# Self-driving snow plough

**Who needs it and why**
- Caretakers of campuses, depots and housing estates, who must keep paths clear through the night.
- A small wheeled robot with a front blade drives a mapped area again and again while snow falls, so that it never builds up.

**Volume**
- 20 a year.

**Work**
- Clears a lane at least 640 mm wide that covers its own wheel tracks.
- Takes up to 50 mm of fresh snow over a 20 m push.
- Blade edge can be set from touching the floor to 15 mm above it.
- At least 5 km/h; turns on the spot.
- At least 2 hours of work per charge; 24 V supply.

**Limits in work**
- Length 1,200 mm, height 900 mm, and width 850 mm at any wheel position.
- Mass 130 kg without added load.

**Loads and ground**
- 100 kg of added equipment or ballast, spread over the frame.
- Short ramps of 8 degrees with that load; holds there without power.
- Humps of 10 mm under one wheel without striking the end of any wheel travel, loaded or not.
- A hidden kerb hit at 4 km/h, unloaded, must leave nothing to replace.

**Safety and care**
- Detects people and obstacles in its way, forwards and in reverse.
- One push of a stop button cuts the drive and brakes the robot.
- One person can wheel it away with dead batteries.
- Batteries are changed by hand, no lift over 15 kg.

**Environment**
- Outdoors down to -15 °C, in wet snow and road salt.

**Maker**
- A special-machine builder with sheet, tube, welding, machining and printing shops, and regular suppliers of castings, forgings, mouldings, extrusions, gears, springs, rubber, circuit boards and coatings.

**Design reasoning**

## What the snow and the ramp ask
At 117 kg plus 100 kg, an 8 degree ramp pulls back with 2,129 N × sin 8° = 296 N. Rolling drag at an assumed 3 % adds 63 N. On two wheels of 212 mm radius that is 38 N m each.

A 20 m push through 50 mm of snow at 100 kg/m³ gathers up to 71 kg ahead of a 714 mm blade, or about 210 N at a friction of 0.3. The rear tyres carry about 650 N unladen, so grip of 0.3 gives only 195 N. Grip limits this robot before torque does; ballast helps.

A kerb at 4 km/h brings 72 J of motion. Full drive push adds 660 N × 55 mm = 36 J while the blade yields.

## Choosing a layout that turns on the spot

| Question | Chosen | Rejected, and why |
|---|---|---|
| Drive | A gearmotor for each rear wheel | One motor with a differential cannot turn the wheels against each other |
| Front wheels | Steered by servos, 12 mm trail | Free casters with 60 mm trail would swing the tyre to x = 756 in reverse, into the blade's brace at about 739, and ruts would steer them |
| Blade height | Hinged, resting on stop screws | A fixed edge sinks about 14 mm when the front wheels drop 10 mm, and has no way to ride up |
| Kerb strike | Friction joint | Shear pins need spares; a return spring throws the robot back |

Turning about the middle of the rear axle needs atan(578/263) = 66 degrees inward at the front; the steering gives 68.

## Forty to one inside a wheel's radius
A 3,000 rpm motor needs about 40:1. One gear pair with a 17-tooth pinion would need a 686-tooth gear, 686 mm across at module 1, beside a 424 mm wheel. Two pairs, 17/105 and 17/111, give 40.3:1.

- **Torque:** 0.67 N m rated and 1.85 N m peak become 25 and 70 N m at 94 % efficiency. The ramp's 38 N m is therefore a short-time load.
- **Speed:** 74 rpm, or 5.9 km/h.
- **Holding:** a 2.5 N m spring-applied brake on the motor holds 100 N m at the wheel; the ramp asks 31.
- **Support:** two 6005 bearings carry the 25 mm output shaft.

Each steering servo gives 15 N m rated and 30 peak. Turning a loaded tyre at rest on dry concrete is estimated at 11 to 14 N m, still to be tested.

## Keeping four wheels down
The rear wheels hang on trailing arms of 25 × 3 tube with coil-over dampers. They rise 29 mm and drop 9 mm. Each front wheel turns and slides on a 20 mm pillar under a 27 N/mm spring, 12 mm up and 6 down. With its centre midway between the axles, the payload uses 9 of those 12; further forward it uses more.

The side members are 80 × 30 × 2 box. Half the payload at mid-span gives 490 N × 452 mm / 4 = 55 N m, below 10 MPa nominal even at the cross tube's hole.

## A blade that yields once
The blade turns about its two upper bolts; its lower bolts slide in slots between friction linings. Conical washers press with an estimated 5.5 kN. At a friction of 0.35 on two faces, 110 mm from the upper bolt, each side slips at 425 N m, or 1.2 kN at the steel edge. That is well above the drives' push. Nine degrees of travel absorb 67 J a side.

A corner hit works both joints only if the blade twists little between them. The 20 mm brace alone would twist about 8 degrees at 425 N m, and one side's 67 J fall short of the 108 needed. A 45 × 3 tube therefore joins the ribs, high above the steered tyres: 425 N m × 402 mm / (80 GPa × 175,000 mm⁴) = 0.7 degrees. The far joint keeps 8.3 of its nine degrees, and the two absorb about 129 J.

The arms are 6 mm S355. At their 50 mm deep neck the slip load gives 438 N m / 2,500 mm³ = 175 MPa nominal. A corner hit pushes the near arm with 3.2 kN, which makes it about 195. The blade's foot carries a rubber strip on seven bolts.

## Pieces for twenty robots a year
Twenty a year does not carry mould or press tools, so most shapes come from cut plate, standard sections, machining and printing.

| Pieces | Material | Process | What it asks of the shape |
|---|---|---|---|
| Side and cross members, rails, blade brace and rib tube | S235 tube | sawn or bent, drilled, welded | constant sections |
| Frame brackets, mount tabs, head gussets | S235 plate | laser-cut, welded | flat outlines |
| Blade skin | S235, 2 mm | laser-cut, folded, rolled | one curve, straight ends |
| Arms, blade ribs | S355, 6 mm | laser-cut | flat outlines; the arm's bush seat reamed afterwards |
| Swing tubes; head tubes | S355 | bent; turned | a coped end; bore and bush seat reamed after welding |
| Forks | S235, 5 mm | laser-cut, folded | each shoulder in two 45 degree bends |
| Gears and layshaft | 16MnCr5 | turned, hobbed, hardened, ground | stock on ground seats |
| Gear cases and covers | 6061-T6 | milled | seats and dowels in one set-up |
| Rear wheels | A356 | sand-cast, machined | drafted spokes |
| Pillars; plungers | C45; phosphor bronze | ground, chromed; turned | plain diameters |
| Front rims | DC01 | spun | two equal halves |
| Dome, equipment boxes | PA12 | powder-printed | 3 mm walls, threaded inserts |
| Front plate, tray, lids | S235 sheet | laser-cut, some folded | straight bends |
| Dome and lid gaskets | foam | laser-cut | flat rings |

Motors, brakes, servos, dampers, tyres, bearings, batteries, motor controller, autopilot and depth camera are bought.

## Wires past moving arms
Two 12 V, 35 Ah batteries in series feed a 60 A fuse, main switch, contactor and two-channel controller. Motor leads loop down from a clip bar with slack for the suspension. Dome leads pass behind the blade pivot, so they slacken as the plough rises. Plugs of different duties are keyed differently.

The satellite antenna and compass stand 240 mm above the steel deck, under a plastic dome that passes radio.

## Building it and reaching the batteries
1. Weld and coat frame, arms, forks and blade.
2. Build each gearbox on its swing arm; the motor goes on last, from outside.
3. Hang dampers and arms, slide the cross shaft through, and fit the rear wheels.
4. Push the front pillars up through their tubes; add plunger, spring and pinned cap, then the steering.
5. Fit power box, batteries, tray and controller.
6. Close the dome, join the plough and level its edge.

For service the plough swings up 118 degrees, past centre, and a spring latch catches it. With the tray and the battery strap off, each battery lifts out by its handle.

## Check against the brief

| Target | Verdict |
|---|---|
| Lane 640 mm | Met: 714, wider than the wheels when straight |
| Snow 50 mm over 20 m | To be tested; at a grip of 0.3 the push falls short without ballast. With no other load aboard, 25 kg of ballast, which counts as added load, must be bolted low behind the motors, clear of the brake levers and the swung-up dome: at least 0.3 × (650 + 245) = 268 N, against 210 for snow and 42 for rolling drag |
| Edge, floor to 15 mm | Met: 19 as set, down to the floor by the rib holes and stop screws |
| 5 km/h; turn on the spot | Speed met: 5.9. Steering angle met: 68 degrees against 66; its torque to be tested |
| 2 hours, 24 V | 24 V met; time to be tested. 840 Wh at 70 % use allows 294 W, and less in the cold. Unbroken 50 mm pushes at 5 km/h average (105 + 42) N × 1.39 m/s = 204 W at the wheels with the 25 kg aboard, or about 300 W drawn, before steering and electronics: too much for 2 hours. The buyer must be asked for the real duty, and the batteries sized for it at -15 °C |
| Length, height | Met in work as drawn: 1,066, which leaves 134 for the sensing bumper; 804, or about 840 with the blade's edge floated up by 85 mm. Swung up for service it stands higher than 900 |
| Width 850 mm | Met: 714 straight, about 772 over steered tyres |
| Mass 130 kg | As drawn 117 by estimate; this table's changes, ballast apart, may add 13 at most. To be weighed with them in |
| 100 kg load | To be tested as a whole: the side members carry it, but no load bed is provided. A carrier with lashing points, clear of the plough's whole swing, must be worked out and bolted to the side members |
| Ramp of 8 degrees | Torque and brakes met for short climbs: 38 N m against 70, and 31 against 100; grip to be tested. At 0.3 the laden rear tyres, with 1,140 N on the level, give 342 N against 359, more with the nose uphill and less with it downhill, so whether they need chains must be worked out first |
| 10 mm humps | Missed at speed: with the load 3 mm of upward travel is left at the front. Unloaded it has 12 up but only 6 down, so a wheel that leaves the hump can strike its lower stop. All wheels need over 10 mm each way, loaded or not; longer, softer front springs in taller tubes, a frame nose set higher above the forks, and more drop at the rear, have to be worked out |
| Kerb at 4 km/h | Missed at a corner, otherwise to be tested: 134 J available against 108 when square, and about 129 at a corner, where the tube between the ribs makes both joints slip. The blade's end then takes their whole 2.4 kN, 45 mm beyond the brace: 108 N m on about 152 mm³ of foot and backing bar, some 710 MPa against 235. A stronger brace that reaches both ends, clear of the tyres, has to be designed, and the test must show that the blade then stays straight |
| Obstacle detection | Missed in reverse: the camera looks forward only, and there is no contact-sensing bumper. A second camera must look back, and a sensing bumper across the tail, below the swung-up dome, must open the stop circuit; its give sets the reversing speed. Forward detection to be tested |
| Stop button | Met: cuts the drive and closes the brakes; it is on the dome's back |
| Wheel away by hand | Brake and steering release levers fitted; effort to be tested |
| Battery lift 15 kg | Met for each battery: 13. The effort to swing up the plough first is to be tested |
| -15 °C, wet, salt | To be tested |

Other points stay open. Above about 4.7 km/h, 4.2 with the 25 kg aboard or 3.4 with the full 100 kg, even a square hit on a hidden kerb can exceed the friction joint; whether it may go slower where kerbs can hide is a question for the buyer. A tripped blade must be pulled back by hand with its nuts slackened. Nothing lifts the blade under power. A 200 N side force on a front wheel adds about 180 N of friction in its leg, close to the spring's 215 N: the leg can stick, so the taller tubes must also set its two bearings further apart. The tripped blade clears the steered tyres by an estimated 8 mm, and by only about 3 with its edge set down on the floor; this gap must be recalculated with weld tolerances and the new brace, then checked on the first robot.

The model that follows has none of the table's five changes yet. I am holding back its release until all five are in and the battery size and the need for chains are settled, and no robot reverses near people before it senses them behind it.

design.py (build123d, millimetres) builds the pieces and their assembly, and ends with product, the parts list, where each made piece names the folder of its shop programs. Its other words: bodies: what moves as one, the first standing still; joins: how the copies of a body hold; joints: a tree, each at 0 in the pose drawn; stops: copies that meet at the end of a range; loops: pins that close a linkage; couples: gears, screws, belts and cables; rolls: how it runs on the floor; springs: their two ends; cables: drawn only; order: each copy with the way it comes from, and how far; show: about six seconds of the product at work; along: threaded on before the wire is fixed; carries: the load of its use; yearly: how many are made in a year; spec: the ratings, loads, sizes and flows of such a product; drives: what moves each axis; tools: tool points with their payload. Part 1 of 5:

FILE: design.py
"""Self-driving snow plough: a sprung four-wheel base with two geared rear drives and steered front wheels, a floating blade and an autopilot dome.

X points forward, Y to the left, Z up. Side 0 is the right side, side 1 the left.
"""
from math import acos, atan2, cos, degrees, hypot, radians, sin, tan

from build123d import *


SIDES = (-1, 1)
ON_BASE = (Align.CENTER, Align.CENTER, Align.MIN)
CLEARANCE = {3: 3.4, 4: 4.5, 5: 5.5, 6: 6.6, 8: 9, 10: 11, 12: 13}
RING_PRESS = 0.02  # outer rings sit in N7 bores
PITCH = {3: 0.5, 4: 0.7, 5: 0.8, 6: 1, 8: 1.25, 10: 1.5, 12: 1.75, 16: 1.5, 20: 1.5, 22: 1.5}


def polar(r, angle, centre=(0, 0)):
    return centre[0] + r * cos(radians(angle)), centre[1] + r * sin(radians(angle))


def ring_of(r, count, start=0, centre=(0, 0)):
    return [polar(r, start + k * 360 / count, centre) for k in range(count)]


def grid(x, y, centre=(0, 0)):
    return [(centre[0] + a * x / 2, centre[1] + b * y / 2) for a in SIDES for b in SIDES]


def turned_by(point, angle, origin=(0, 0)):
    return polar(point[1], angle + 90, polar(point[0], angle, origin))


# ---- Stance
WHEEL_R, WHEEL_Y = 212, 281
HEAD_X, HEAD_Y, TRAIL, CASTER_R = 578, 263, 12, 118

# ---- Frame. Places on a side member are (along it, above its top face), from the peak of its mitre.
SLOPE, PEAK = 6.7, (126, 405)
MEMBER_Y, MEMBER_W, MEMBER_H, MEMBER_WALL, MEMBER_R = 213, 30, 80, 2, 3
MEMBER_END, MITRE, CAP_T = 442, 54, 2
INSIDE_Y, OUTSIDE_Y = MEMBER_Y - MEMBER_W / 2, MEMBER_Y + MEMBER_W / 2


def sloped(along, above):
    return turned_by((along, above), -SLOPE, PEAK)


RAIL_D, RAIL_WALL, RAIL_BEND, RAIL_Y, RAIL_LEGS, RAIL_DROP = 22, 2, 36, 285, (100, 420), -46
BUMPER_DROP, BUMPER_REACH = -33, 78
BUMPER_COLLAR, BUMPER_SCREWS = 8, (7, 28)  # it slides on two stubs; from its ends, a screw from above and one from outside
BUMPER_STUB = [(0, -CAP_T), (5.8, -CAP_T), (5.8, 0), (RAIL_D, 0), (RAIL_D, BUMPER_COLLAR), (17.6, BUMPER_COLLAR), (17.6, 46, 1), (0, 46)]
CROSS_TUBE_D, CROSS_TUBE_WALL, CROSS_TUBE_AT, CROSS_TUBE_PROUD = 30, 3, (262, -52), 3
CROSS, CROSS_WALL, CROSS_R, CROSS_SCREW_Y = 30, 2.5, 4, 168  # cross members
CROSS_AT = [(95, 353), (331, 335), (537, 335)]
BRACKET_T, BRACKET_TOP, SWING_PIVOT_AT = 5, ((-24, 44), (38, 44)), (308, -102)
BRACKET_Y = OUTSIDE_Y + BRACKET_T  # a pad under each bracket makes room for the weld all round the swing tube
STRUT_TOP_AT, STRUT_SLOT_AT, STRUT_SLOT, BOSS_D = (3, -27), 13.5, (31, 24), 16  # the slot leaves the strut's shank 2 all round over its whole swing
DRAIN_AT, DRAIN_D, BUMPER_DRAIN_D = MEMBER_END - 8, 6, 4  # drains at the lowest places of side members and bumper
STOP_AT, STOP_HEIGHT, STOP_BOSS_H = 412, 42, 16  # blade stop screws
GUIDE_AT, GUIDE_FOOT, GUIDE_W, GUIDE_PLAY, GUIDE_WAIST, GUIDE_H = 383, 14, 17, 1.5, 24, 68  # a horn on each side member, inside the arm, takes the blade's side load
GUSSET_T, GUSSET_Z = 6, (291, 342)
CLIP_HOLE, CLIP_REACH, CLIP_BAR_T, CLIP_Z, CLIP_Y = 6.4, 18, 3, 320, (104, 132)  # cable clips
TAB_T, MOUNT_D, MOUNT_H, MOUNT_AT = 6, 20, 25, [(CROSS_AT[0][0], CROSS_SCREW_Y), (255, 181)]
TAB_Z = CROSS_AT[0][1] + CROSS / 2
PIN_BOSS = [(8.5, 0), (BOSS_D - 0.2, 0, 0.5), (BOSS_D - 0.2, 4.8), (22, 4.8), (22, 7.8, 0.5), (8.5, 7.8)]
STOP_BOSS = [(10, 0), (20, 0, 0.5), (20, STOP_BOSS_H, 0.5), (10, STOP_BOSS_H)]

# ---- Batteries and power
BATTERY, BATTERY_Y, TERMINAL_AT = (197, 165, 170), 82.6, (78, 55)  # 12 V 35 Ah case
HANDLE_WELL, HANDLE = (110, 70, 30), (20, 8)
BOX_T, BOX_Z, BOX_H, BOX_END_H, BOX_W = 2, 128, 207, 222, 344
BOX_L = CROSS_AT[1][0] - CROSS_AT[0][0] - CROSS - 2 * BOX_T
BOX_X = CROSS_AT[0][0] + CROSS / 2 + BOX_T + BOX_L / 2
BATTERY_X, BATTERY_TOP = BOX_X - (BOX_L - BATTERY[0]) / 2, BOX_Z + BOX_T + BATTERY[2]
LINER, LINER_Z = (150, 120, 6.5), 215  # foam, squeezed to 5, takes up the tolerance of the cases and of the welded box
STRAP_W, STRAP_T, STRAP_H, STRAP_BOLT_H, STRAP_SLOT, STRAP_PAD_T = 30, 3, 34, 21, 12.6, 3.5
PLATE_Z = CROSS_AT[1][1] + CROSS / 2 + TAB_T
PLATE_T, PLATE_X, PLATE_W = 2, (CROSS_AT[1][0] - CROSS / 2, CROSS_AT[2][0] + CROSS / 2), 374
FOAM_T, GASKET_T, COLLAR_D = 3, 2, 8  # each gasket is foam, squeezed by a third when its screws have drawn the collars home
COVER_WALL, LID_T, LAND, POST_D, SEAT_H, EAR = 3, 2, 6, 15, 10, 9
WELL_X, WELL_DEPTH = (348, 520), 15  # the front plate is folded down between the cross members; the power box stands in this well, which drains at both ends
POWER_BOX, POWER_BOX_AT = (130, 290, 60), (419, -15)
CONTACTOR, MAIN_FUSE, FUSE_BLOCK, STEERING_RELAY, TERMINAL_STRIP = (58, 40, 43), (24, 56, 30), (44, 66, 34), (30, 52, 30), (26, 48, 18)  # catalogue sizes
SWITCHGEAR = [(CONTACTOR, (-21, -107), 0), (MAIN_FUSE, (-33, 77), 0), (FUSE_BLOCK, (-26, -22), 0), (STEERING_RELAY, (17, -22), 0), (TERMINAL_STRIP, (18, 108), 90)]  # each with its place in the box and its turn
POWER_GLANDS = [*(((x, POWER_BOX[1] / 2), 90) for x in (-33, 0, 33)), *(((POWER_BOX[0] / 2, y), 0) for y in (112, -116))]  # on the left and front walls, clear of the batteries' way out
PANEL_PARTS, PANEL_HOLE = [((POWER_BOX[0] / 2, y), 0) for y in (62, -70)], 22.5  # main switch and charging socket, in IEC 60947-5-1 22 mm holes
SWITCH_D, SWITCH_DEPTH, SWITCH_STUD, SWITCH_PITCH, SOCKET_DEPTH, CONTACTOR_PITCH = 46, 34, 20, 22, 30, 18
TRAY_T, TRAY_X, TRAY_W, TRAY_LIP, TRAY_NOTCH = 2, (62, 305), 382, 14, (122, 180)  # the notches leave 12 round the pivot lugs, for the tray to sway on its mounts
TRAY_Z = TAB_Z + TAB_T + MOUNT_H
TRAY_CLIPS = [(78, 72), (288, 140)]
CONTROL_BOX, CONTROL_AT, CONTROLLER = (176, 220, 58), (178, 0), (110, 130, 24)
DRIVE_PORTS, BRAKE_PORTS = ([((x, s * 110), s * 90) for s in SIDES] for x in (-26, -58))  # every lead of the box ends in a plug
SUPPLY_PORTS, SIGNAL_PORT, PLUG_L = [((30, -110), -90), ((88, -40), 0)], ((-88, 24), 180), 34
PORT_HOLE, POWER_PORT_H, CONTROL_PORT_H = {16: 16.4, 20: 20.4}, 33, 38
RING_CORD, RING_SEAT = 1.5, 1.1  # the seat squeezes the O-ring of each gland and box socket by 27 %. Switch, charging socket, deck sockets and buttons bring their own seals, which are not drawn

# ---- Rear suspension. The swing plate's own x runs from the axle along the tube.
SWING_PIVOT = sloped(*SWING_PIVOT_AT)
SWING_D, SWING_WALL, SWING_BEND, SWING_RISE, SWING_KNEE, SWING_END, SWING_COPE = 25, 3, 75, 21, 207, 95, 9.5
SWING_KNEE_AT = polar(SWING_KNEE, -SWING_RISE, (0, WHEEL_R))
SWING_DROP = degrees(atan2(SWING_PIVOT[1] - SWING_KNEE_AT[1], SWING_PIVOT[0] - SWING_KNEE_AT[0]))
SWING_LEG = hypot(SWING_PIVOT[0] - SWING_KNEE_AT[0], SWING_PIVOT[1] - SWING_KNEE_AT[1])
SWING_CAP_T, SWING_DRAIN = 3, 5  # a cap closes the tube's rear mouth, and a hole under the knee vents and drains it
SWING_PLATE_T, SWING_LAP, SWING_RANGE, SWING_TAP, STRUT_LUG_R = 6, 62, (-1.2, 4), 24, 11.5
SHAFT_D, PIVOT_D, BUSH_D, BUSH_FLANGE, END_PLAY, SHAFT_PILOT, TOMMY_AT = 20, 30, 23, 2, 0.3, 14, BRACKET_Y + 12
PIVOT_L = BRACKET_Y - 2 * (BUSH_FLANGE + END_PLAY)
SWING_SHAFT = [(0, 0.5 - BRACKET_T - BRACKET_Y), (SHAFT_PILOT, 0.5 - BRACKET_T - BRACKET_Y, 1), (SHAFT_PILOT, -BRACKET_Y), (SHAFT_D, -BRACKET_Y, 0.8), (SHAFT_D, TOMMY_AT + 7, 1), (0, TOMMY_AT + 7)]
SWING_GUSSET, SWING_GUSSET_T = (80, 62), 4  # along the swing tube and along the pivot tube
PIVOT_TUBE = [(BUSH_D, 0, 0.5), (PIVOT_D, 0), (PIVOT_D, PIVOT_L), (BUSH_D, PIVOT_L, 0.5), (BUSH_D, PIVOT_L - 22), (22, PIVOT_L - 22), (22, 22), (BUSH_D, 22)]
SWING_BUSH = [(SHAFT_D + 0.25, 0, 0.4), (PIVOT_D, 0), (PIVOT_D, BUSH_FLANGE), (BUSH_D + 0.08, BUSH_FLANGE), (BUSH_D + 0.08, 22, 0.5), (SHAFT_D + 0.25, 22)]
STRUT_TOP, STRUT_L, STRUT_LEAN, STRUT_RANGE = sloped(*STRUT_TOP_AT), 181, 4, (-6, 20)  # from where the robot's own weight holds it
STRUT_FOOT = polar(STRUT_L, STRUT_LEAN - 90, STRUT_TOP)
STRUT_PIN, LUG_BUSH, CLEVIS, CLEVIS_W, CLEVIS_TOP, SHOULDER_L = 8, 10, 22, 6.8, 13, 16
ROD_SEAT, SLEEVE_SEAT, SLEEVE_TOP, BUMP_T, COIL_WIRE, COIL_D, COILS = -66, 49, 86, 6, 5, 35, 6
BUMP_Z, PISTON_Z = SLEEVE_TOP + STRUT_RANGE[1] - STRUT_L, SLEEVE_TOP - 6 + STRUT_RANGE[0] - STRUT_L  # a bought shock absorber; its oil, valves, seals and eye bush are not drawn
STRUT_ROD = [(0, PISTON_Z - 6), (17.9, PISTON_Z - 6), (17.9, PISTON_Z), (10, PISTON_Z), (10, BUMP_Z + BUMP_T), (29, BUMP_Z + BUMP_T), (29, ROD_SEAT), (42, ROD_SEAT), (42, ROD_SEAT + 4, 1), (20, ROD_SEAT + 4),
             (20, 12, 1), (0, 12)]
STRUT_SLEEVE = [(0, CLEVIS_TOP), (CLEVIS, CLEVIS_TOP), (CLEVIS, SLEEVE_SEAT - 4), (42, SLEEVE_SEAT - 4, 1), (42, SLEEVE_SEAT), (29, SLEEVE_SEAT), (29, SLEEVE_SEAT + 3), (CLEVIS, SLEEVE_SEAT + 3),
                (CLEVIS, SLEEVE_TOP, 0.5), (10.06, SLEEVE_TOP), (10.06, SLEEVE_TOP - 6), (18, SLEEVE_TOP - 6), (18, 20), (0, 20)]

# ---- Drives. Stations are distances from the robot's middle plane along the axle
MODULE_1, MODULE_2, PINION_TEETH, GEAR_1_TEETH, GEAR_2_TEETH, BACKLASH = 1, 1.25, 17, 105, 111, 0.06  # 40.3 : 1
LAY_X = -MODULE_2 * (PINION_TEETH + GEAR_2_TEETH) / 2
MOTOR_X = LAY_X + MODULE_1 * (PINION_TEETH + GEAR_1_TEETH) / 2
MOTOR_D, MOTOR_L, MOTOR_PILOT, MOTOR_SHAFT, MOTOR_FACE = 102, 102, 40, 8, 150
MOTOR_TAIL = MOTOR_FACE - MOTOR_L
MOTOR_FLANGE, MOTOR_FLANGE_T = 98, 6  # the motor goes on last, from outside
BRAKE_D, BRAKE_L, BRAKE_COVER_L, GROMMET_AT, TAIL_SEAT = 74, 24, 39, 28, 27  # with a strut's foot bolt out, that arm hangs low and both covers come off
BRAKE_GASKET_T, BRAKE_GAP, LEVER_Z, BOOT_D = 1.5, 1.2, -7, 10
CASE_H, CASE_FLOOR, CASE_RIM, CASE_R, LAY_R, COVER_T = 48, 11, 10, 84, 67, 12
SPLIT = MOTOR_FACE + CASE_H
PINION_STATION, LAY_STATION, GEAR_1_STATION, GEAR_2_STATION, SEAL_STATION = 153, 153, 163, 180, 254
AXLE_BEARING, LAY_BEARING, NEEDLE_BEARING = (25, 47, 12), (12, 28, 8), (12, 16, 10)  # 6005, 6001, HK 1210
AXLE_BORE, LAY_BORE, NEEDLE_BORE = AXLE_BEARING[1] - RING_PRESS, LAY_BEARING[1] + 0.02, NEEDLE_BEARING[1] - RING_PRESS  # the case slides over the layshaft's ball bearing, and the shaft into its needles
AXLE_SEATS, THRUST_T, LAY_FLOAT, SPIGOT_D, FLANGE_D, PIN_Z = (6, 42), 1, 0.2, 58, 92, 4.5
LAY_SPAN = SPLIT - LAY_STATION - THRUST_T - LAY_FLOAT
TAIL_PCD = 89
MOTOR_SCREWS, BRAKE_SCREWS, TAIL_SCREWS = grid(82, 82), ring_of(32, 3), ring_of(TAIL_PCD / 2, 4, 45)
ENCODER_SCREWS, HOUSING_SCREWS = ring_of(18, 2, 90), ring_of(38, 6, 30)
CASE_SCREWS = [*(polar(CASE_R - CASE_RIM / 2, a) for a in (0, 52, -52, 100, -100)), *(polar(LAY_R - CASE_RIM / 2, a, (LAY_X, 0)) for a in (112, 180, -112))]
CASE_DOWELS = [polar(CASE_R - CASE_RIM / 2, 26), polar(LAY_R - CASE_RIM / 2, -146, (LAY_X, 0))]
JACK_HOLES = [polar(CASE_R - CASE_RIM / 2, -76), polar(LAY_R - CASE_RIM / 2, 146, (LAY_X, 0))]  # two case screws press the joint apart here
PINION = [(MOTOR_SHAFT + 0.02, 0, 0.3), (14, 0, 0.3), (14, 9), (MODULE_1 * (PINION_TEETH + 2), 9), (MODULE_1 * (PINION_TEETH + 2), 21, 0.8), (MOTOR_SHAFT + 0.02, 21)]
LAYSHAFT = [(0, 0), (12.01, 0, 0.5), (12.01, 8), (14.03, 8, 0.3), (14.03, 22), (17, 22), (17, 26), (MODULE_2 * (PINION_TEETH + 2), 26),
            (MODULE_2 * (PINION_TEETH + 2), LAY_SPAN), (11.99, LAY_SPAN), (11.99, 54, 0.8), (0, 54)]
GEAR_1 = [(14, 0, 0.4), (MODULE_1 * (GEAR_1_TEETH + 2), 0), (MODULE_1 * (GEAR_1_TEETH + 2), 10), (26, 10), (26, 12), (14, 12, 0.4)]
GEAR_2 = [(22, 0, 0.4), (MODULE_2 * (GEAR_2_TEETH + 2), 0), (MODULE_2 * (GEAR_2_TEETH + 2), 16), (42, 16), (42, 22, 0.5), (31.5, 22), (31.5, 24), (22, 24, 0.4)]
GEAR_1_HOLES, GEAR_2_HOLES = (ring_of(31, 6, 30), 18), (ring_of(43, 6, 30), 25)
SHAFT_L, SHAFT_TAP = 120, 22
OUTPUT_SHAFT = [(0, 0.5), (22.04, 0.5, 0.8), (22.04, 24.5), (25.01, 24.5, 0.5), (25.01, 72), (30, 72), (30, 83, 0.5), (24.98, 83), (24.98, SHAFT_L + 0.5, 0.5), (0, SHAFT_L + 0.5)]
# DIN 6885 A: width, height, length, middle, seat floor from the axis. The output gear's press fit alone holds twice the brake's torque; the wheel's two keys bear 52 MPa at the drive's peak.
LAY_KEY, GEAR_KEY, WHEEL_KEY, WHEEL_KEYS = (5, 5, 10, 16, 4), (6, 6, 20, 12.5, 7.5), (8, 7, 32, 102, 8.5), (0, 180)
AXLE_HOUSING = [(AXLE_BORE, 0, 0.5), (SPIGOT_D - 0.04, 0, 0.5), (SPIGOT_D - 0.04, 18), (FLANGE_D, 18), (FLANGE_D, 26, 0.5), (SPIGOT_D, 26), (SPIGOT_D, 64, 1),
                (AXLE_BORE, 64, 0.5), (AXLE_BORE, AXLE_SEATS[1]), (42, AXLE_SEATS[1]), (42, AXLE_SEATS[0] + AXLE_BEARING[2]), (AXLE_BORE, AXLE_SEATS[0] + AXLE_BEARING[2])]
SPACER_L = AXLE_SEATS[1] - AXLE_SEATS[0] - AXLE_BEARING[2]
AXLE_SPACER = [(25.5, 0), (31, 0, 0.3), (31, SPACER_L, 0.3), (25.5, SPACER_L)]
END_T = 5  # clears the motor pinion by 1
END_WASHER = [(9, 0), (33, 0, 0.5), (33, END_T, 0.5), (17.9, END_T), (9, END_T - 4.45)]

# ---- Rear wheel, about its middle plane with z outward. The bed is MT 1.85 x 10 (ETRTO): 253.2 at the heel, 47 wide, flanges 14 high, 5 degree seats with humps, a well 9 deep.
RIM_SEAT, RIM_LIP, RIM_WELL, RIM_IN, RIM_OUT, RIM_BORE = 126.6, 140.6, 117.6, 23.5, 32, 110
BEAD_W, BEAD_TAPER = 8, 5
BEAD_TOE = (RIM_SEAT - BEAD_W * tan(radians(BEAD_TAPER)), RIM_IN - BEAD_W)
HUB_D, HUB_BORE, HUB_BACK, HUB_BACK_D, HUB_FACE, HUB_RECESS, SPOKE_TIP = 76, 25, -18, 50, 25, (36, 20), 10
WINDOW_R, WINDOW_ANGLE, VALVE_ANGLE, VALVE_HOLE = 66, 45, 208, 8.3
VALVE_SEAT, VALVE_FLAT, VALVE_RUN_OUT, VALVE_SHOULDER, VALVE_RING = 112, 16, 8, 15, 9  # a flat is milled across the parting line, for the O-ring in the valve's shoulder
VALVE_GRIP = RIM_WELL - VALVE_SEAT
SPOKE_ANGLE = 15 * 360 / GEAR_2_TEETH
RIM_STEPS = [(RIM_BORE, 0), (RIM_BORE + 1, 11.5, 2), (120, 15, 3), (121, 25, 3), (127, RIM_OUT - 2, 4), (133, RIM_OUT - 2, 2), (135, RIM_OUT, 2), (RIM_LIP - 0.2, RIM_OUT, 2)]
RIM_BED = [(RIM_LIP, RIM_IN, 5), (RIM_SEAT, RIM_IN, 2.5), (*BEAD_TOE, 3), (RIM_SEAT + 0.3, 12, 3), (RIM_WELL, 8, 3), (RIM_WELL, 0)]
CAP_SCREWS, CAP_RECESS, CAP_SCREW_SEAT = ring_of(24, 4, 0), 2, 2.5
HUB_CAP = [(0, 0), (HUB_D, 0), (HUB_D, 7, 1.5), (0, 7)]
KNOB_ROWS, KNOB_ANGLE = 22, 5

# ---- Front wheels. Heights are above the floor. Each pillar turns and slides in a PTFE bush at the tube's foot and a PTFE band 73 higher, in grease, between a wiper and an O-ring
TUBE_Z, TUBE_D, TUBE_H, TUBE_BORE, CAP_PIN, CAP_PIN_Z, CAP_PLUG = 276, 30, 129, 25, 8, 392, 23
PILLAR_BUSH, WIPER, CAP_RING = (20, 23, 15), (20, 26, 4), (22, 2)  # ISO 3547 bush, SD wiper and ISO 3601 O-ring
WIPER_SEAT, LEDGE_D, LEDGE_TOP, REAMED_FROM, REAM_STOCK = 4.5, 21, 23, 25, 0.25  # above the tube's foot; the ledge stops the bush from below and the droop from above
TUBE_TOP, BUSH_SEAT, CAP_GROOVE = TUBE_Z + TUBE_H, WIPER_SEAT + PILLAR_BUSH[2], (1.5 - CAP_PLUG, 4.5 - CAP_PLUG)
EYE_WIRE, EYE_R, EYE_LEG, EYE_SUNK = 5, 9, 10, 4
PILLAR_UP, PILLAR_DOWN = 12, 6  # from where the robot's own weight holds it; the full payload takes 9
HEAD_TUBE = [(WIPER[1], 0, 0.4), (TUBE_D, 0), (TUBE_D, TUBE_H), (TUBE_BORE, TUBE_H, 0.5), (TUBE_BORE, REAMED_FROM), (TUBE_BORE - REAM_STOCK, REAMED_FROM), (TUBE_BORE - REAM_STOCK, LEDGE_TOP),
             (LEDGE_D, LEDGE_TOP), (LEDGE_D, BUSH_SEAT + 1), (PILLAR_BUSH[1] - REAM_STOCK, BUSH_SEAT + 0.5), (PILLAR_BUSH[1] - REAM_STOCK, BUSH_SEAT), (PILLAR_BUSH[1], BUSH_SEAT),
             (PILLAR_BUSH[1], WIPER_SEAT, 0.4), (WIPER[1], WIPER_SEAT)]
HEAD_CAP = [(0, -CAP_PLUG), (TUBE_BORE - 0.2, -CAP_PLUG, 0.5), (TUBE_BORE - 0.2, CAP_GROOVE[0]), (CAP_RING[0], CAP_GROOVE[0]), (CAP_RING[0], CAP_GROOVE[1]), (TUBE_BORE - 0.2, CAP_GROOVE[1]),
            (TUBE_BORE - 0.2, 0), (32, 0), (32, 1.5), (24, EYE_SUNK), (0, EYE_SUNK)]
PLUNGER_Z, PLUNGER_D, PLUNGER_L, PLUNGER_BORE, PLUNGER_SOCKET, PLUNGER_SEAT = TUBE_Z + LEDGE_TOP + PILLAR_DOWN, 24.4, 64, 20.5, 18, 23  # it is screwed on the pillar, turns under the spring and carries the band
GUIDE_BAND, GUIDE_BAND_AT = (23, TUBE_BORE - 0.06, 12), 50
PLUNGER = [(PILLAR_BUSH[0], 0, 0.4), (PLUNGER_D, 0, 0.3), (PLUNGER_D, GUIDE_BAND_AT), (GUIDE_BAND[0], GUIDE_BAND_AT), (GUIDE_BAND[0], GUIDE_BAND_AT + GUIDE_BAND[2] + 0.2),
           (PLUNGER_D, GUIDE_BAND_AT + GUIDE_BAND[2] + 0.2), (PLUNGER_D, PLUNGER_L, 0.3), (PLUNGER_BORE, PLUNGER_L, 0.4), (PLUNGER_BORE, PLUNGER_SEAT), (CLEARANCE[6], PLUNGER_SEAT),
           (CLEARANCE[6], PLUNGER_SOCKET), (PILLAR_BUSH[0], PLUNGER_SOCKET)]
CUP_Z, CUP_FLOOR, PILLAR_D, PILLAR_TAP, WASHER_T, CASTER_BEARING = 243, 2, 19.95, 14, 2, (12, 32, 10)  # 6201
CUP_SEAT, CUP_DEPTH, CASTER_BORE = PILLAR_D - 0.04, TUBE_Z - PILLAR_UP - WASHER_T - CUP_Z, CASTER_BEARING[1] - RING_PRESS
FORK_CUP = [(16.5, 0), (38.8, 0, 0.5), (38.8, 15), (52, 15), (52, 17, 0.5), (45, 17), (45, 28, 2), (40, 28), (40, 35, 2), (32, 35, 0.5), (32, CUP_DEPTH), (CUP_SEAT, CUP_DEPTH, 0.5), (CUP_SEAT, CUP_FLOOR), (16.5, CUP_FLOOR)]
CUP_DRAIN, PILLAR_TOP, SPRING_Z = 4, PLUNGER_Z + PLUNGER_SOCKET, PLUNGER_Z + PLUNGER_SEAT
PILLAR_L = PILLAR_TOP - CUP_Z - CUP_FLOOR
PILLAR = [(0, 0), (PILLAR_D, 0, 0.6), (PILLAR_D, PILLAR_L, 0.6), (0, PILLAR_L)]
FRONT_SPRING = dict(wire=3.2, outer=19.5, active_coils=9, free_length=62, fitted_length=TUBE_TOP - CAP_PLUG - SPRING_Z)
FORK_T, FORK_W, FORK_TOP, FORK_X, FORK_HOLE = 5, 94, 258, (-33, 27), 39
FORK_BEND, FORK_SHOULDER = 8, 8.5  # each round shoulder is two bends of 45 degrees, as no punch reaches into so deep a U
FORK_LEG = [(FORK_X[0], 205), (-27, 165), (FORK_X[0], 108, 12), (-8, 80, 6), (16, 112, 12), (FORK_X[1], 205)]
FORK_HOLES = [((-7, 190), 22), ((-8, 149), 18), ((-21, 211), 8), ((3, 212), 5), ((-11, 168.5), 5), ((-14, 99), 5), ((-TRAIL, CASTER_R), 12.5)]
CASTER_HUB = [(CASTER_BORE, -25, 0.5), (40, -25, 0.5), (40, -2), (88, -2), (88, 2), (40, 2), (40, 25, 0.5), (CASTER_BORE, 25, 0.5), (CASTER_BORE, 15), (27, 15), (27, -15), (CASTER_BORE, -15)]
HUB_SPACER = [(12.2, 0), (18, 0, 0.3), (18, 30, 0.3), (12.2, 30)]
FORK_SPACER = [(12.2, 0), (18, 0, 0.3), (18, FORK_W / 2 - FORK_T - 25, 0.3), (12.2, FORK_W / 2 - FORK_T - 25)]
HALF_T, HALF_HOLE, RIM_BOLTS, HALF_VALVE_AT, HALF_VALVE_D, AXLE_WASHER = 2, 40.4, ring_of(34, 4, 45), (36, 0), 8, (24, 13, 2.5)
SIDEWALL_RIB = (90, 31.6)  # the moulded ring on the tyre's wall
HALF_INSIDE = [(0, 0), (44, 0, 3), (48.5, 8, 3), (48.5, 20, 5), (62, 26)]  # 4 inch rim

# ---- Steering: a servo for each front wheel, joined to its fork by a parallelogram. All of it lies behind the blade
SERVO_AT, SERVO_NOSE, SERVO_SQUARE, SERVO_PLATE_T, SERVO_SCREWS, SERVO_PLUG = (590, 85), 40, 14, 6, grid(42, 42), (12, 60, 24)
SERVO_Z, SERVO_H, FREEWHEEL_LEVER = CROSS_AT[2][1] - CROSS / 2, 42, 48  # a quarter turn of the lever on top frees the wheel, so that the robot can be pushed and steered by hand
CRANK_R, CRANK_SPLAY, CRANK_T, BALL_H, BALL_D = 60, 13, 6, 16, 13
STEER_IN, STEER_OUT = 68, 50  # a turn on the spot takes 66 degrees inward at both wheels
ROD_L, ROD_TURN = hypot(HEAD_X - SERVO_AT[0], HEAD_Y - SERVO_AT[1]), degrees(atan2(HEAD_Y - SERVO_AT[1], HEAD_X - SERVO_AT[0]))

# ---- Arms, deck and blade, in the side view
ARM_Y, ARM_T, ARM_PIVOT, ARM_HOLE, LIFT = 212, 6, (92, 410), 20, 118  # the plough floats freely, and for service swings up past centre, where a latch catches it
LUG_T, STUB_D = 6, 16
DECK_Z, DECK_T, ARM_TAB_X, ARM_TAB_T, DECK_BOLT_X, DECK_BOLT_Y = 497, 4, (172, 332), 6, (192, 312), 228
TONGUE_W, TONGUE_Y, TONGUE_PLAY = 24, 241, 0.8  # the deck passes through each arm with one short tongue for each bolt
ARM_BOLTS, RIB_T, RIB_PITCH = [(746, 400), (690, 305)], 6, 15
RIB_DEPTH, RIB_HEEL_DEPTH = 33, 16  # at the waist and at the heel: the tripped blade clears the steered tyres, also with its edge set down on the floor
# The blade trips: it turns about its upper bolts, while the lower ones slide in slots, each between two friction linings. Conical washers, drawn down by 0.65, press these with 5.5 kN.
# Each side then slips at 1.2 kN on the edge, twice the drives' whole push, and takes up 67 J in 55 of travel. It is pulled back with the nuts slackened
TRIP, TRIP_HOLE, LINING, TRIP_WASHER_T = 9, 8.3, (30, 8.4, 2), 4
CONE_WASHER, CONE_H, CONES = (18, 8.4, 2), 2.44, 4  # DIN 6796, 2.6 high when free
LATCH_AT, LATCH_PIN, LATCH_STROKE, LATCH_L, LATCH_FLANGE, LATCH_SCREWS = (20, 419), 10, 10, 34, (18, 46, 4), [(0, s * 17) for s in SIDES]  # it springs out over the left arm's leg
LATCH_TAPS = [turned_by(q, 0, LATCH_AT) for q in LATCH_SCREWS]
LATCH_PLATE = [(26, 341, 3), (62, 338, 3), (62, 365), (35, 447, 8), (5, 447, 8), (5, 392)]  # on the inner wall of the left side member
HEEL_MEETS = [turned_by((along, CAP_T), 90 - MITRE - SLOPE, PEAK) for along in (-124, -114)]  # swung up, the arm's heel lies here on the rear cap
HEEL = [turned_by((x - ARM_PIVOT[0], z - ARM_PIVOT[1]), -LIFT, ARM_PIVOT) for x, z in HEEL_MEETS]
ARM_OUTLINE = [(135, 539), *HEEL, (74.5, 488), (75.5, 393.5, 16), (107, 393.5, 16), (118, 462, 6), (139, 486, 6), (233, 484), sloped(STOP_AT - 14, STOP_HEIGHT), sloped(STOP_AT + 18, STOP_HEIGHT),
               (585, 388), (668, 388, 32), (657, 287, 10), (700, 287, 10), (730, 350), (762, 385), (762, 416, 6), (562, 450, 20), (518, 496)]
PIVOT_BOSS = [(0, 0), (STUB_D - 0.2, 0, 0.5), (STUB_D - 0.2, LUG_T), (26, LUG_T), (26, 12.5, 0.5), (0, 12.5)]
PIVOT_SLEEVE = [(8.2, 0), (STUB_D - 0.15, 0, 0.5), (STUB_D - 0.15, 11, 0.5), (8.2, 11)]  # with the two sleeves out, blade, arms and dome lift off as one
ARM_BUSH = [(STUB_D, 0, 0.4), (28, 0, 0.4), (28, 4), (ARM_HOLE + 0.06, 4), (ARM_HOLE + 0.06, 10, 0.4), (STUB_D, 10)]
BLADE_W, BLADE_T, BLADE_R, BLADE_CENTRE = 714, 2, 210, (929, 232)
FOOT_ANGLE, FOOT_L, BROW_ANGLE, BROW_L, LIP_R, LIP_L = 24, 108, 58, 40, 2, 18
FOOT_TOP = polar(BLADE_R, 180 + FOOT_ANGLE, BLADE_CENTRE)
FOOT_EDGE = polar(FOOT_L, FOOT_ANGLE - 90, FOOT_TOP)
EDGE_BOLTS, EDGE_BOLT_H, EDGE_SQUARE = [(k - 3) * 109 for k in range(7)], 17, 8.5
STRIP_T, STRIP_SPAN, BAR_T, BAR_W = 8, (-27, 32), 4, 30
BRACE, BRACE_WALL, BRACE_R, BRACE_L, BRACE_AT = 20, 3, 4, 624, 46.5  # it backs the foot just above the strip
RIB_TUBE, RIB_TUBE_WALL, RIB_TUBE_DRAIN, RIB_TUBE_AT = 45, 3, 5, (722, 354)  # it makes both ribs trip together, and leaves room for a socket on the nuts at every rib hole

# ---- Dome, from its middle on the deck
DOME_X, DOME_R, DOME_WALL, BAND_Z, BAND_T, SPHERE_Z, SPIGOT_TOP = 249, 164, 3, (110, 127), 2, 133, 133
HOOD_HALF, HOOD_TOP, HOOD_CHIN, HOOD_BACK, HOOD_EDGE, HOOD_BLEND, FACE_X, BROW_R = 39, 307, 140, -76, 14, 40, 170, 24
PANEL_HALF, PANEL_Z, PANEL_T, OVAL, OVAL_Z, FUNNEL_L, WINDOW_T = 34, (138, 300), 3, (120, 56), 205, 19, 2
LAMPS, LAMP_D, CAMERA_H = ring_of(12.5, 3, 90), 19, 40
CAMERA_NOSE, CAMERA_EYES, HOOD_FOAM, HOOD_GAP = (20, 9), [(s * 5.5, 0) for s in SIDES], 1.5, 1  # foam against the window keeps the emitter's light from the receiver
LAMP_BOARD, LAMP_SCREWS, CAMERA_SCREWS, POST_H = (44, 58), [(s * 12, -24) for s in SIDES], [(s * 16, CAMERA_H) for s in SIDES], 12
DOME_SCREWS, BUTTON_Z, BUTTON_ANGLES = ring_of(DOME_R - 10, 6, 30), 62, (180, 200)
BOARD, BOARD_AT, BOARD_HOLES, BOARD_T, STANDOFF_H = (120, 76), (28, -74), (110, 66), 1.6, 10
PLUGS = {"harness": (33, 27), "stop": (2, -30), "computer": (-43, 28), "lamps": (28, -30), "autopilot": (-20, 29), "controller": (5, 29), "relay": (-30, -30)}
LAMP_PLUG = (0, -18)
COMPUTER, COMPUTER_AT, AUTOPILOT, AUTOPILOT_AT, RELAY, RELAY_AT = (70, 96, 32), (-58, 62), (82, 50, 20), (48, 78), (45, 76, 111), (-72, -62)
SIGNAL_PLUG, HARNESS_PLUG, DECK_CLIP_X = (124, -35), (124, 35), (-135, 50)
DECK_CLIPS = [(x, y) for _, y in (SIGNAL_PLUG, HARNESS_PLUG) for x in DECK_CLIP_X]
MAST_D, MAST_H, MAST_TAP = 16, 240, 14


def flange_holes(size, centre):
    """The two screws of a unit that has an ear at each end."""
    return [(centre[0], centre[1] + s * (size[1] / 2 + 6)) for s in SIDES]


def ear_holes(size, centre=(0, 0)):
    return grid(size[0] - 24, size[1] + EAR + 3, centre)


def lid_holes(size, centre=(0, 0)):
    return [(centre[0] + a * (size[0] - POST_D - 1) / 2, centre[1] + b * (size[1] - POST_D - 1) / 2) for a in SIDES for b in (-1, 0, 1)]


POWER_SCREWS = ear_holes(POWER_BOX, POWER_BOX_AT)
SWITCHGEAR_SCREWS = [turned_by(q, turn, place) for size, place, turn in SWITCHGEAR for q in flange_holes(size, (0, 0))]
PLATE_SCREWS = [(x, s * CROSS_SCREW_Y) for x, _ in CROSS_AT[1:] for s in SIDES]
MOUNTS = [(x, s * y) for x, y in MOUNT_AT for s in SIDES]
CONTROL_SCREWS, CONTROLLER_SCREWS = ear_holes(CONTROL_BOX, CONTROL_AT), ear_holes(CONTROLLER, CONTROL_AT)
BOARD_SCREWS, UNIT_SCREWS = grid(*BOARD_HOLES, BOARD_AT), flange_holes(COMPUTER, COMPUTER_AT) + flange_holes(RELAY, RELAY_AT)


# ======== Sketches
def chamfered(profile):
    """A half section's (diameter, z, chamfer) corners as (radius, z) points."""
    corners, points = [Vector(p[0] / 2, p[1]) for p in profile], []
    for k, (p, here) in enumerate(zip(profile, corners)):
        beside = (corners[k - 1], corners[(k + 1) % len(corners)])
        points += [here + (other - here).normalized() * p[2] for other in beside] if len(p) > 2 else [here]
    return [(p.X, p.Y) for p in points]


def outline(corners, plane=Plane.XY):
    """A polygon of (x, y, fillet radius) corners."""
    with BuildSketch() as s:
        with BuildLine():
            Polyline(*[c[:2] for c in corners], close=True)
        make_face()
        for c in corners:
            if len(c) > 2:
                fillet(s.vertices().sort_by_distance((*c[:2], 0))[0], c[2])
    face = s.face()
    return plane * (face if face.normal_at().Z > 0 else -face)


def half_section(profile):
    return outline(chamfered(profile), Plane.XZ)


def circles(points, d, plane=Plane.XY):
    with BuildSketch(plane) as s:
        with Locations(*points):
            Circle(d / 2)
    return s.sketch


def slots(points, length, width, plane=Plane.XY):
    """Round-ended, along x."""
    with BuildSketch(plane) as s:
        with Locations(*points):
            SlotOverall(length, width)
    return s.sketch


def box_section(w, h, wall, r, plane):
    with BuildSketch(plane) as s:
        RectangleRounded(w, h, r)
        RectangleRounded(w - 2 * wall, h - 2 * wall, r - wall, mode=Mode.SUBTRACT)
    return s.sketch


def annulus(d, bore, plane=Plane.XY):
    with BuildSketch(plane) as s:
        Circle(d / 2)
        Circle(bore / 2, mode=Mode.SUBTRACT)
    return s.sketch


def channel(width, height, t, r, plane):
    """A U of sheet, open upward, with its outside width and height."""
    half = width / 2
    return outline([(-half, height), (-half, 0, r + t), (half, 0, r + t), (half, height), (half - t, height), (half - t, t, r), (t - half, t, r), (t - half, height)], plane)


def gear_outline(module, teeth, z):
    """A 20 degree involute gear with a tooth on +x."""
    pitch, base = module * teeth / 2, module * teeth / 2 * cos(radians(20))
    root, tip, blend = pitch - 1.25 * module, pitch + module, 0.3 * module

    def half_tooth(r):
        angle = acos(min(base / r, 1))
        return 90 / teeth - degrees(BACKLASH / 2 / pitch + tan(angle) - angle - tan(radians(20)) + radians(20))

    low = max(base, root + blend)
    flank = [(root, half_tooth(low) + degrees(blend / root)), *((r, half_tooth(r)) for r in (low, (low + tip) / 2, tip))]
    points = [(*polar(r, 360 * k / teeth + way * a), z) for k in range(teeth) for way in SIDES for r, a in flank[::-way]]
    edges = []
    for k in range(0, len(points), 8):
        p = (points + points)[k:k + 9]
        edges += [Edge.make_line(*p[0:2]), Edge.make_three_point_arc(*p[1:4]), Edge.make_line(*p[3:5]), Edge.make_three_point_arc(*p[4:7]), Edge.make_line(*p[6:8]), Edge.make_line(*p[7:9])]
    return Face(Wire(edges))


def keyway(key, z):
    """The slot in a hub, on +x."""
    width, height, _, _, floor = key
    return outline([(0, -width / 2), (floor + height + 0.2, -width / 2), (floor + height + 0.2, width / 2), (0, width / 2)], Plane.XY.offset(z))


def keyseat(key):
    """The seat in a shaft, on +x."""
    width, _, length, middle, floor = key
    with BuildSketch(Plane.YZ.offset(floor)) as s:
        with Locations((0, middle)):
            SlotOverall(length, width, rotation=90)
    return s.sketch


def gear_case_outline(inset=0, z=0):
    big, small = CASE_R - inset, LAY_R - inset
    a = degrees(acos((big - small) / LAY_X))
    with BuildSketch(Plane.XY.offset(z)) as s:
        with BuildLine():
            ThreePointArc(polar(big, -a), (big, 0), polar(big, a))
            ThreePointArc(polar(small, a, (LAY_X, 0)), (LAY_X - small, 0), polar(small, -a, (LAY_X, 0)))
            for way in SIDES:
                Line(polar(big, way * a), polar(small, way * a, (LAY_X, 0)))
        make_face()
    return s.sketch


def oval(grow, plane):
    with BuildSketch(plane) as s:
        SlotOverall(OVAL[0] + 2 * grow, OVAL[1] + 2 * grow, rotation=90)
    return s.sketch


def shield(half, low, top, plane):
    """Square at the top and round at the bottom."""
    with BuildSketch(plane) as s:
        with BuildLine():
            Polyline((-half, low + half), (-half, top), (half, top), (half, low + half))
            ThreePointArc((half, low + half), (0, low), (-half, low + half))
        make_face()
    return s.sketch


def lever(hub_r, tip_r, length):
    """Two round ends on +x, joined by their tangents."""
    a = degrees(acos((hub_r - tip_r) / length))
    with BuildSketch() as s:
        with BuildLine():
            ThreePointArc(polar(hub_r, a), (-hub_r, 0), polar(hub_r, -a))
            ThreePointArc(polar(tip_r, -a, (length, 0)), (length + tip_r, 0), polar(tip_r, a, (length, 0)))
            for way in SIDES:
                Line(polar(hub_r, way * a), polar(tip_r, way * a, (length, 0)))
        make_face()
    return s.sketch


def camera_nose(grow=0, centre=(0, 0)):
    with BuildSketch() as s:
        with Locations(centre):
            SlotOverall(CAMERA_NOSE[0] + 2 * grow, CAMERA_NOSE[1] + 2 * grow)
    return s.sketch


def make_turned(profile):
    with BuildPart() as p:
        revolve(half_section(profile), Axis.Z)
    return p.part


def make_plate(corners, t, holes=()):
    """A flat plate with round holes, given as (places, diameter)."""
    with BuildPart() as p:
        extrude(outline(corners), t)
        for places, d in holes:
            extrude(circles(places, d), t, mode=Mode.SUBTRACT)
    return p.part


def make_ring(d, bore, length):
    with BuildPart() as p:
        extrude(annulus(d, bore), length)
    return p.part


def make_bent_tube(corners, radius, d, wall=None):
    with BuildPart() as p:
        with BuildLine() as path:
            FilletPolyline(*corners, radius=radius)
        with BuildSketch(Plane(corners[0], z_dir=Vector(corners[1]) - Vector(corners[0]))):
            Circle(d / 2)
            if wall:
                Circle(d / 2 - wall, mode=Mode.SUBTRACT)
        sweep(path=path.wire())
    return p.part


def rectangle(x, y, r):
    return [(x[0], y[0], r), (x[1], y[0], r), (x[1], y[1], r), (x[0], y[1], r)]


def centred(length):
    return -length / 2, length / 2


# ======== Frame
MEMBER_HOLES = [([(u, RAIL_DROP) for u in RAIL_LEGS], RAIL_D + 0.3), ([CROSS_TUBE_AT], CROSS_TUBE_D + 0.3), ([STRUT_TOP_AT], BOSS_D)]
MITRE_RUN = MEMBER_H * tan(radians(MITRE))
RAIL_PATH = [(RAIL_LEGS[0], 0, 0), (RAIL_LEGS[0], RAIL_Y - INSIDE_Y, 0), (RAIL_LEGS[1], RAIL_Y - INSIDE_Y, 0), (RAIL_LEGS[1], 0, 0)]
BUMPER_PATH = [(0, -MEMBER_Y, 0), (BUMPER_REACH, -MEMBER_Y, 0), (BUMPER_REACH, MEMBER_Y, 0), (0, MEMBER_Y, 0)]


def make_side_member():
    with BuildPart() as p:
        extrude(box_section(MEMBER_W, MEMBER_H, MEMBER_WALL, MEMBER_R, Plane.YZ.shift_origin((0, 0, -MEMBER_H / 2)).offset(-MITRE_RUN)), MEMBER_END + MITRE_RUN)
        split(bisect_by=Plane((0, 0, 0), z_dir=(cos(radians(MITRE)), 0, -sin(radians(MITRE)))))
        for places, d in MEMBER_HOLES:
            extrude(circles(places, d, Plane.XZ), MEMBER_W, both=True, mode=Mode.SUBTRACT)
        extrude(circles([(STOP_AT, 0)], 12), -MEMBER_WALL, mode=Mode.SUBTRACT)
        extrude(slots([(STRUT_SLOT_AT, 0)], *STRUT_SLOT, Plane.XY.offset(-MEMBER_H)), 2 * MEMBER_WALL, mode=Mode.SUBTRACT)
        extrude(circles([(DRAIN_AT, 0)], DRAIN_D, Plane.XY.offset(-MEMBER_H)), MEMBER_WALL, mode=Mode.SUBTRACT)
    return p.part


def make_rear_cap():
    return make_plate(rectangle((-hypot(MEMBER_H, MITRE_RUN), 0), centred(MEMBER_W), MEMBER_R), CAP_T)


def make_front_cap():
    return make_plate(rectangle((0, MEMBER_H), centred(MEMBER_W), MEMBER_R), CAP_T, [([(-BUMPER_DROP, 0)], 6)])  # the hole locates the bumper's stub


def make_cross_member():
    with BuildPart() as p:
        extrude(box_section(CROSS, CROSS, CROSS_WALL, CROSS_R, Plane.XZ), INSIDE_Y, both=True)
        extrude(circles([(0, s * CROSS_SCREW_Y) for s in SIDES], 8), CROSS, mode=Mode.SUBTRACT)
    return p.part


def make_cross_tube():
    return make_ring(CROSS_TUBE_D, CROSS_TUBE_D - 2 * CROSS_TUBE_WALL, 2 * (OUTSIDE_Y + CROSS_TUBE_PROUD))


def make_side_rail():
    return make_bent_tube(RAIL_PATH, RAIL_BEND, RAIL_D, RAIL_WALL)


def make_bumper():
    with BuildPart() as p:
        add(make_bent_tube(BUMPER_PATH, RAIL_BEND, RAIL_D, RAIL_WALL))
        extrude(circles([(BUMPER_SCREWS[0], s * MEMBER_Y) for s in SIDES], CLEARANCE[6]), RAIL_D, mode=Mode.SUBTRACT)
        extrude(circles([(BUMPER_REACH, 0)], BUMPER_DRAIN_D), -RAIL_D, mode=Mode.SUBTRACT)
        for s in SIDES:
            extrude(circles([(BUMPER_SCREWS[1], 0)], CLEARANCE[6], Plane.XZ.offset(s * MEMBER_Y)), s * RAIL_D, mode=Mode.SUBTRACT)
    return p.part


def make_bumper_stub():
    with BuildPart() as p:
        revolve(half_section(BUMPER_STUB), Axis.Z)
        for along, plane in zip(BUMPER_SCREWS, (Plane.YZ, Plane.XZ)):
            extrude(circles([(0, BUMPER_COLLAR + along)], 6, plane), RAIL_D, both=True, mode=Mode.SUBTRACT)
    return p.part


def make_bracket(hole):
    rear, front = BRACKET_TOP
    return make_plate([(*rear, 3), (-17, -17, 15), (13, -17, 15), (*front, 3)], BRACKET_T, [([(0, 0)], hole)])


def make_swing_bracket():
    """On the right: the shaft's shoulder is bolted against it."""
    return make_bracket(SHAFT_PILOT + 0.3)


def make_shaft_bracket():
    """On the left: the shaft slides in through it, whatever the frame's width."""
    return make_bracket(SHAFT_D + 0.3)


def make_bracket_pad():
    (rear, top), (front, _) = BRACKET_TOP
    return make_plate(rectangle((rear - 4, front + 4), (MEMBER_R - MEMBER_H - SWING_PIVOT_AT[1], top + 4), 3), BRACKET_T)


def make_arm_guide():
    """X points outward from the arm's middle plane."""
    face = -ARM_T / 2 - GUIDE_PLAY
    back = face - GUIDE_W
    return make_plate([(-GUIDE_FOOT, 0), (GUIDE_FOOT, 0), (GUIDE_FOOT, 4), (face, GUIDE_WAIST, 10), (face, GUIDE_H - 10), (face - 6, GUIDE_H, 3), (back, GUIDE_H, 3), (back, 10, 3)], GUSSET_T)


def make_latch_plate():
    return make_plate(LATCH_PLATE, LUG_T, [([LATCH_AT], LATCH_PIN + 0.5), (LATCH_TAPS, 5)])


def make_clip_bar():
    return make_plate(rectangle(centred(2 * CLIP_Y[1] + 24), (-12, 34), 4), CLIP_BAR_T, [([(s * y, 0) for s in SIDES for y in CLIP_Y], CLIP_HOLE)])

def make_steering_plate():
    axes = [(SERVO_AT[0], s * SERVO_AT[1]) for s in SIDES]
    screws = [(x + a, y + b) for x, y in axes for a, b in SERVO_SCREWS]
    return make_plate(rectangle((CROSS_AT[2][0] - CROSS / 2 + CROSS_R, SERVO_AT[0] + 36), centred(2 * SERVO_AT[1] + 76), 8), SERVO_PLATE_T, [(axes, SERVO_NOSE + 0.4), (screws, CLEARANCE[6])])


def make_head_gusset():
    reach = HEAD_Y - OUTSIDE_Y
    with BuildPart() as p:
        extrude(outline([(-58, reach), (-58, reach - 8), (-10, -8), (6, 8), (-22, reach)]), GUSSET_T)
        extrude(circles([(0, 0)], TUBE_D + 0.1), GUSSET_T, mode=Mode.SUBTRACT)
    return p.part


def make_pivot_lug():
    foot = TAB_Z - ARM_PIVOT[1]
    return make_plate([(-12, foot), (18, foot), (18, 16, 14), (-18, 16, 14), (-18, -16)], LUG_T, [([(0, 0)], STUB_D)])


def make_pivot_boss():
    with BuildPart() as p:
        revolve(half_section(PIVOT_BOSS), Axis.Z)
        extrude(circles([(0, 0)], 8), PIVOT_BOSS[-1][1], mode=Mode.SUBTRACT)
    return p.part


def make_pivot_sleeve():
    return make_turned(PIVOT_SLEEVE)


def make_mount_tab():
    with BuildPart() as p:
        extrude(outline([(-11, -10, 3), (11, -10, 3), (11, 11), (-11, 11)]), TAB_T)
        extrude(circles([(0, 0)], 6), TAB_T, mode=Mode.SUBTRACT)
    return p.part


def make_mount_bracket():
    reach = INSIDE_Y - MOUNT_AT[1][1]
    return make_plate([(-12, -10, 4), (12, -10, 4), (22, reach), (-22, reach)], TAB_T, [([(0, 0)], 6)])


def make_pin_boss():
    return make_turned(PIN_BOSS)


def make_stop_boss():
    return make_turned(STOP_BOSS)


def make_head_tube():
    with BuildPart() as p:
        revolve(half_section(HEAD_TUBE), Axis.Z)
        extrude(circles([(0, CAP_PIN_Z - TUBE_Z)], CAP_PIN, Plane.XZ), TUBE_D, both=True, mode=Mode.SUBTRACT)
    return p.part


def make_head_cap():
    """Its plug holds the spring down, and grips the pin over its whole width."""
    with BuildPart() as p:
        revolve(half_section(HEAD_CAP), Axis.Z)
        extrude(circles([(0, CAP_PIN_Z - TUBE_TOP)], CAP_PIN, Plane.XZ), TUBE_D, both=True, mode=Mode.SUBTRACT)
        extrude(circles([(s * EYE_R, 0) for s in SIDES], EYE_WIRE + 0.1), EYE_SUNK, mode=Mode.SUBTRACT)
    return p.part


def make_eye():
    with BuildPart() as p:
        with BuildLine(Plane.XZ) as path:
            Line((-EYE_R, 0), (-EYE_R, EYE_LEG))
            RadiusArc((-EYE_R, EYE_LEG), (EYE_R, EYE_LEG), EYE_R)
            Line((EYE_R, EYE_LEG), (EYE_R, 0))
        sweep(circles([(-EYE_R, 0)], EYE_WIRE), path.wire())
    return p.part


# ======== Battery box, plates and covers
STRAP_BOLT_Z = BATTERY_TOP + STRAP_PAD_T + STRAP_BOLT_H
BOX_DRAINS, CLINCH_HOLE = grid(150, 240), {4: 5.4, 6: 8.75}
STRAP_L = BOX_W - 2 * BOX_T  # the box's thin walls spring to take up the tolerance


def make_battery_box():
    with BuildPart() as p:
        extrude(channel(BOX_W, BOX_H, BOX_T, BOX_T, Plane.YZ), BOX_L / 2, both=True)
        extrude(circles(BOX_DRAINS, 10), BOX_T, mode=Mode.SUBTRACT)
        extrude(circles([(0, STRAP_BOLT_Z - BOX_Z)], CLINCH_HOLE[6], Plane.XZ), BOX_W, both=True, mode=Mode.SUBTRACT)
    return p.part


def make_box_end():
    return make_plate(rectangle(centred(BOX_W), (0, BOX_END_H), 2 * BOX_T), BOX_T)


def strap_slot(height):
    """Lets the strap be pressed down on batteries 3 higher or lower."""
    with BuildSketch() as s:
        with Locations((0, height)):
            SlotOverall(STRAP_SLOT, CLEARANCE[6], rotation=90)
    return s.sketch


def make_battery_liner():
    return make_plate(rectangle(centred(LINER[0]), centred(LINER[1]), 5), LINER[2])


def make_battery_strap():
    with BuildPart() as p:
        extrude(channel(STRAP_L, STRAP_H, STRAP_T, STRAP_T, Plane.YZ), STRAP_W / 2, both=True)
        extrude(Plane.XZ * strap_slot(STRAP_BOLT_H), BOX_W, both=True, mode=Mode.SUBTRACT)
    return p.part


def make_strap_pad():
    return make_plate(rectangle(centred(STRAP_W), centred(300), 3), STRAP_PAD_T + 0.5)  # squeezed by 0.5


def make_front_plate():
    (rear, front), (start, end), t, floor = PLATE_X, WELL_X, PLATE_T, -WELL_DEPTH
    with BuildPart() as p:
        extrude(outline([(rear, 0), (start, 0, t), (start, floor, 2 * t), (end, floor, 2 * t), (end, 0, t), (front, 0),
                         (front, t), (end - t, t, 2 * t), (end - t, floor + t, t), (start + t, floor + t, t), (start + t, t, 2 * t), (rear, t)], Plane.XZ), PLATE_W / 2, both=True)
        extrude(outline(rectangle(PLATE_X, centred(PLATE_W), 6)), WELL_DEPTH, both=True, mode=Mode.INTERSECT)
        for places, d in (PLATE_SCREWS, CLEARANCE[6]), (POWER_SCREWS, CLINCH_HOLE[4]):
            extrude(circles(places, d), WELL_DEPTH, both=True, mode=Mode.SUBTRACT)
    return p.part


def tray_notches():
    x, y = TRAY_NOTCH
    return [outline(rectangle((0, x), sorted((s * y, s * TRAY_W)), 5)) for s in SIDES]
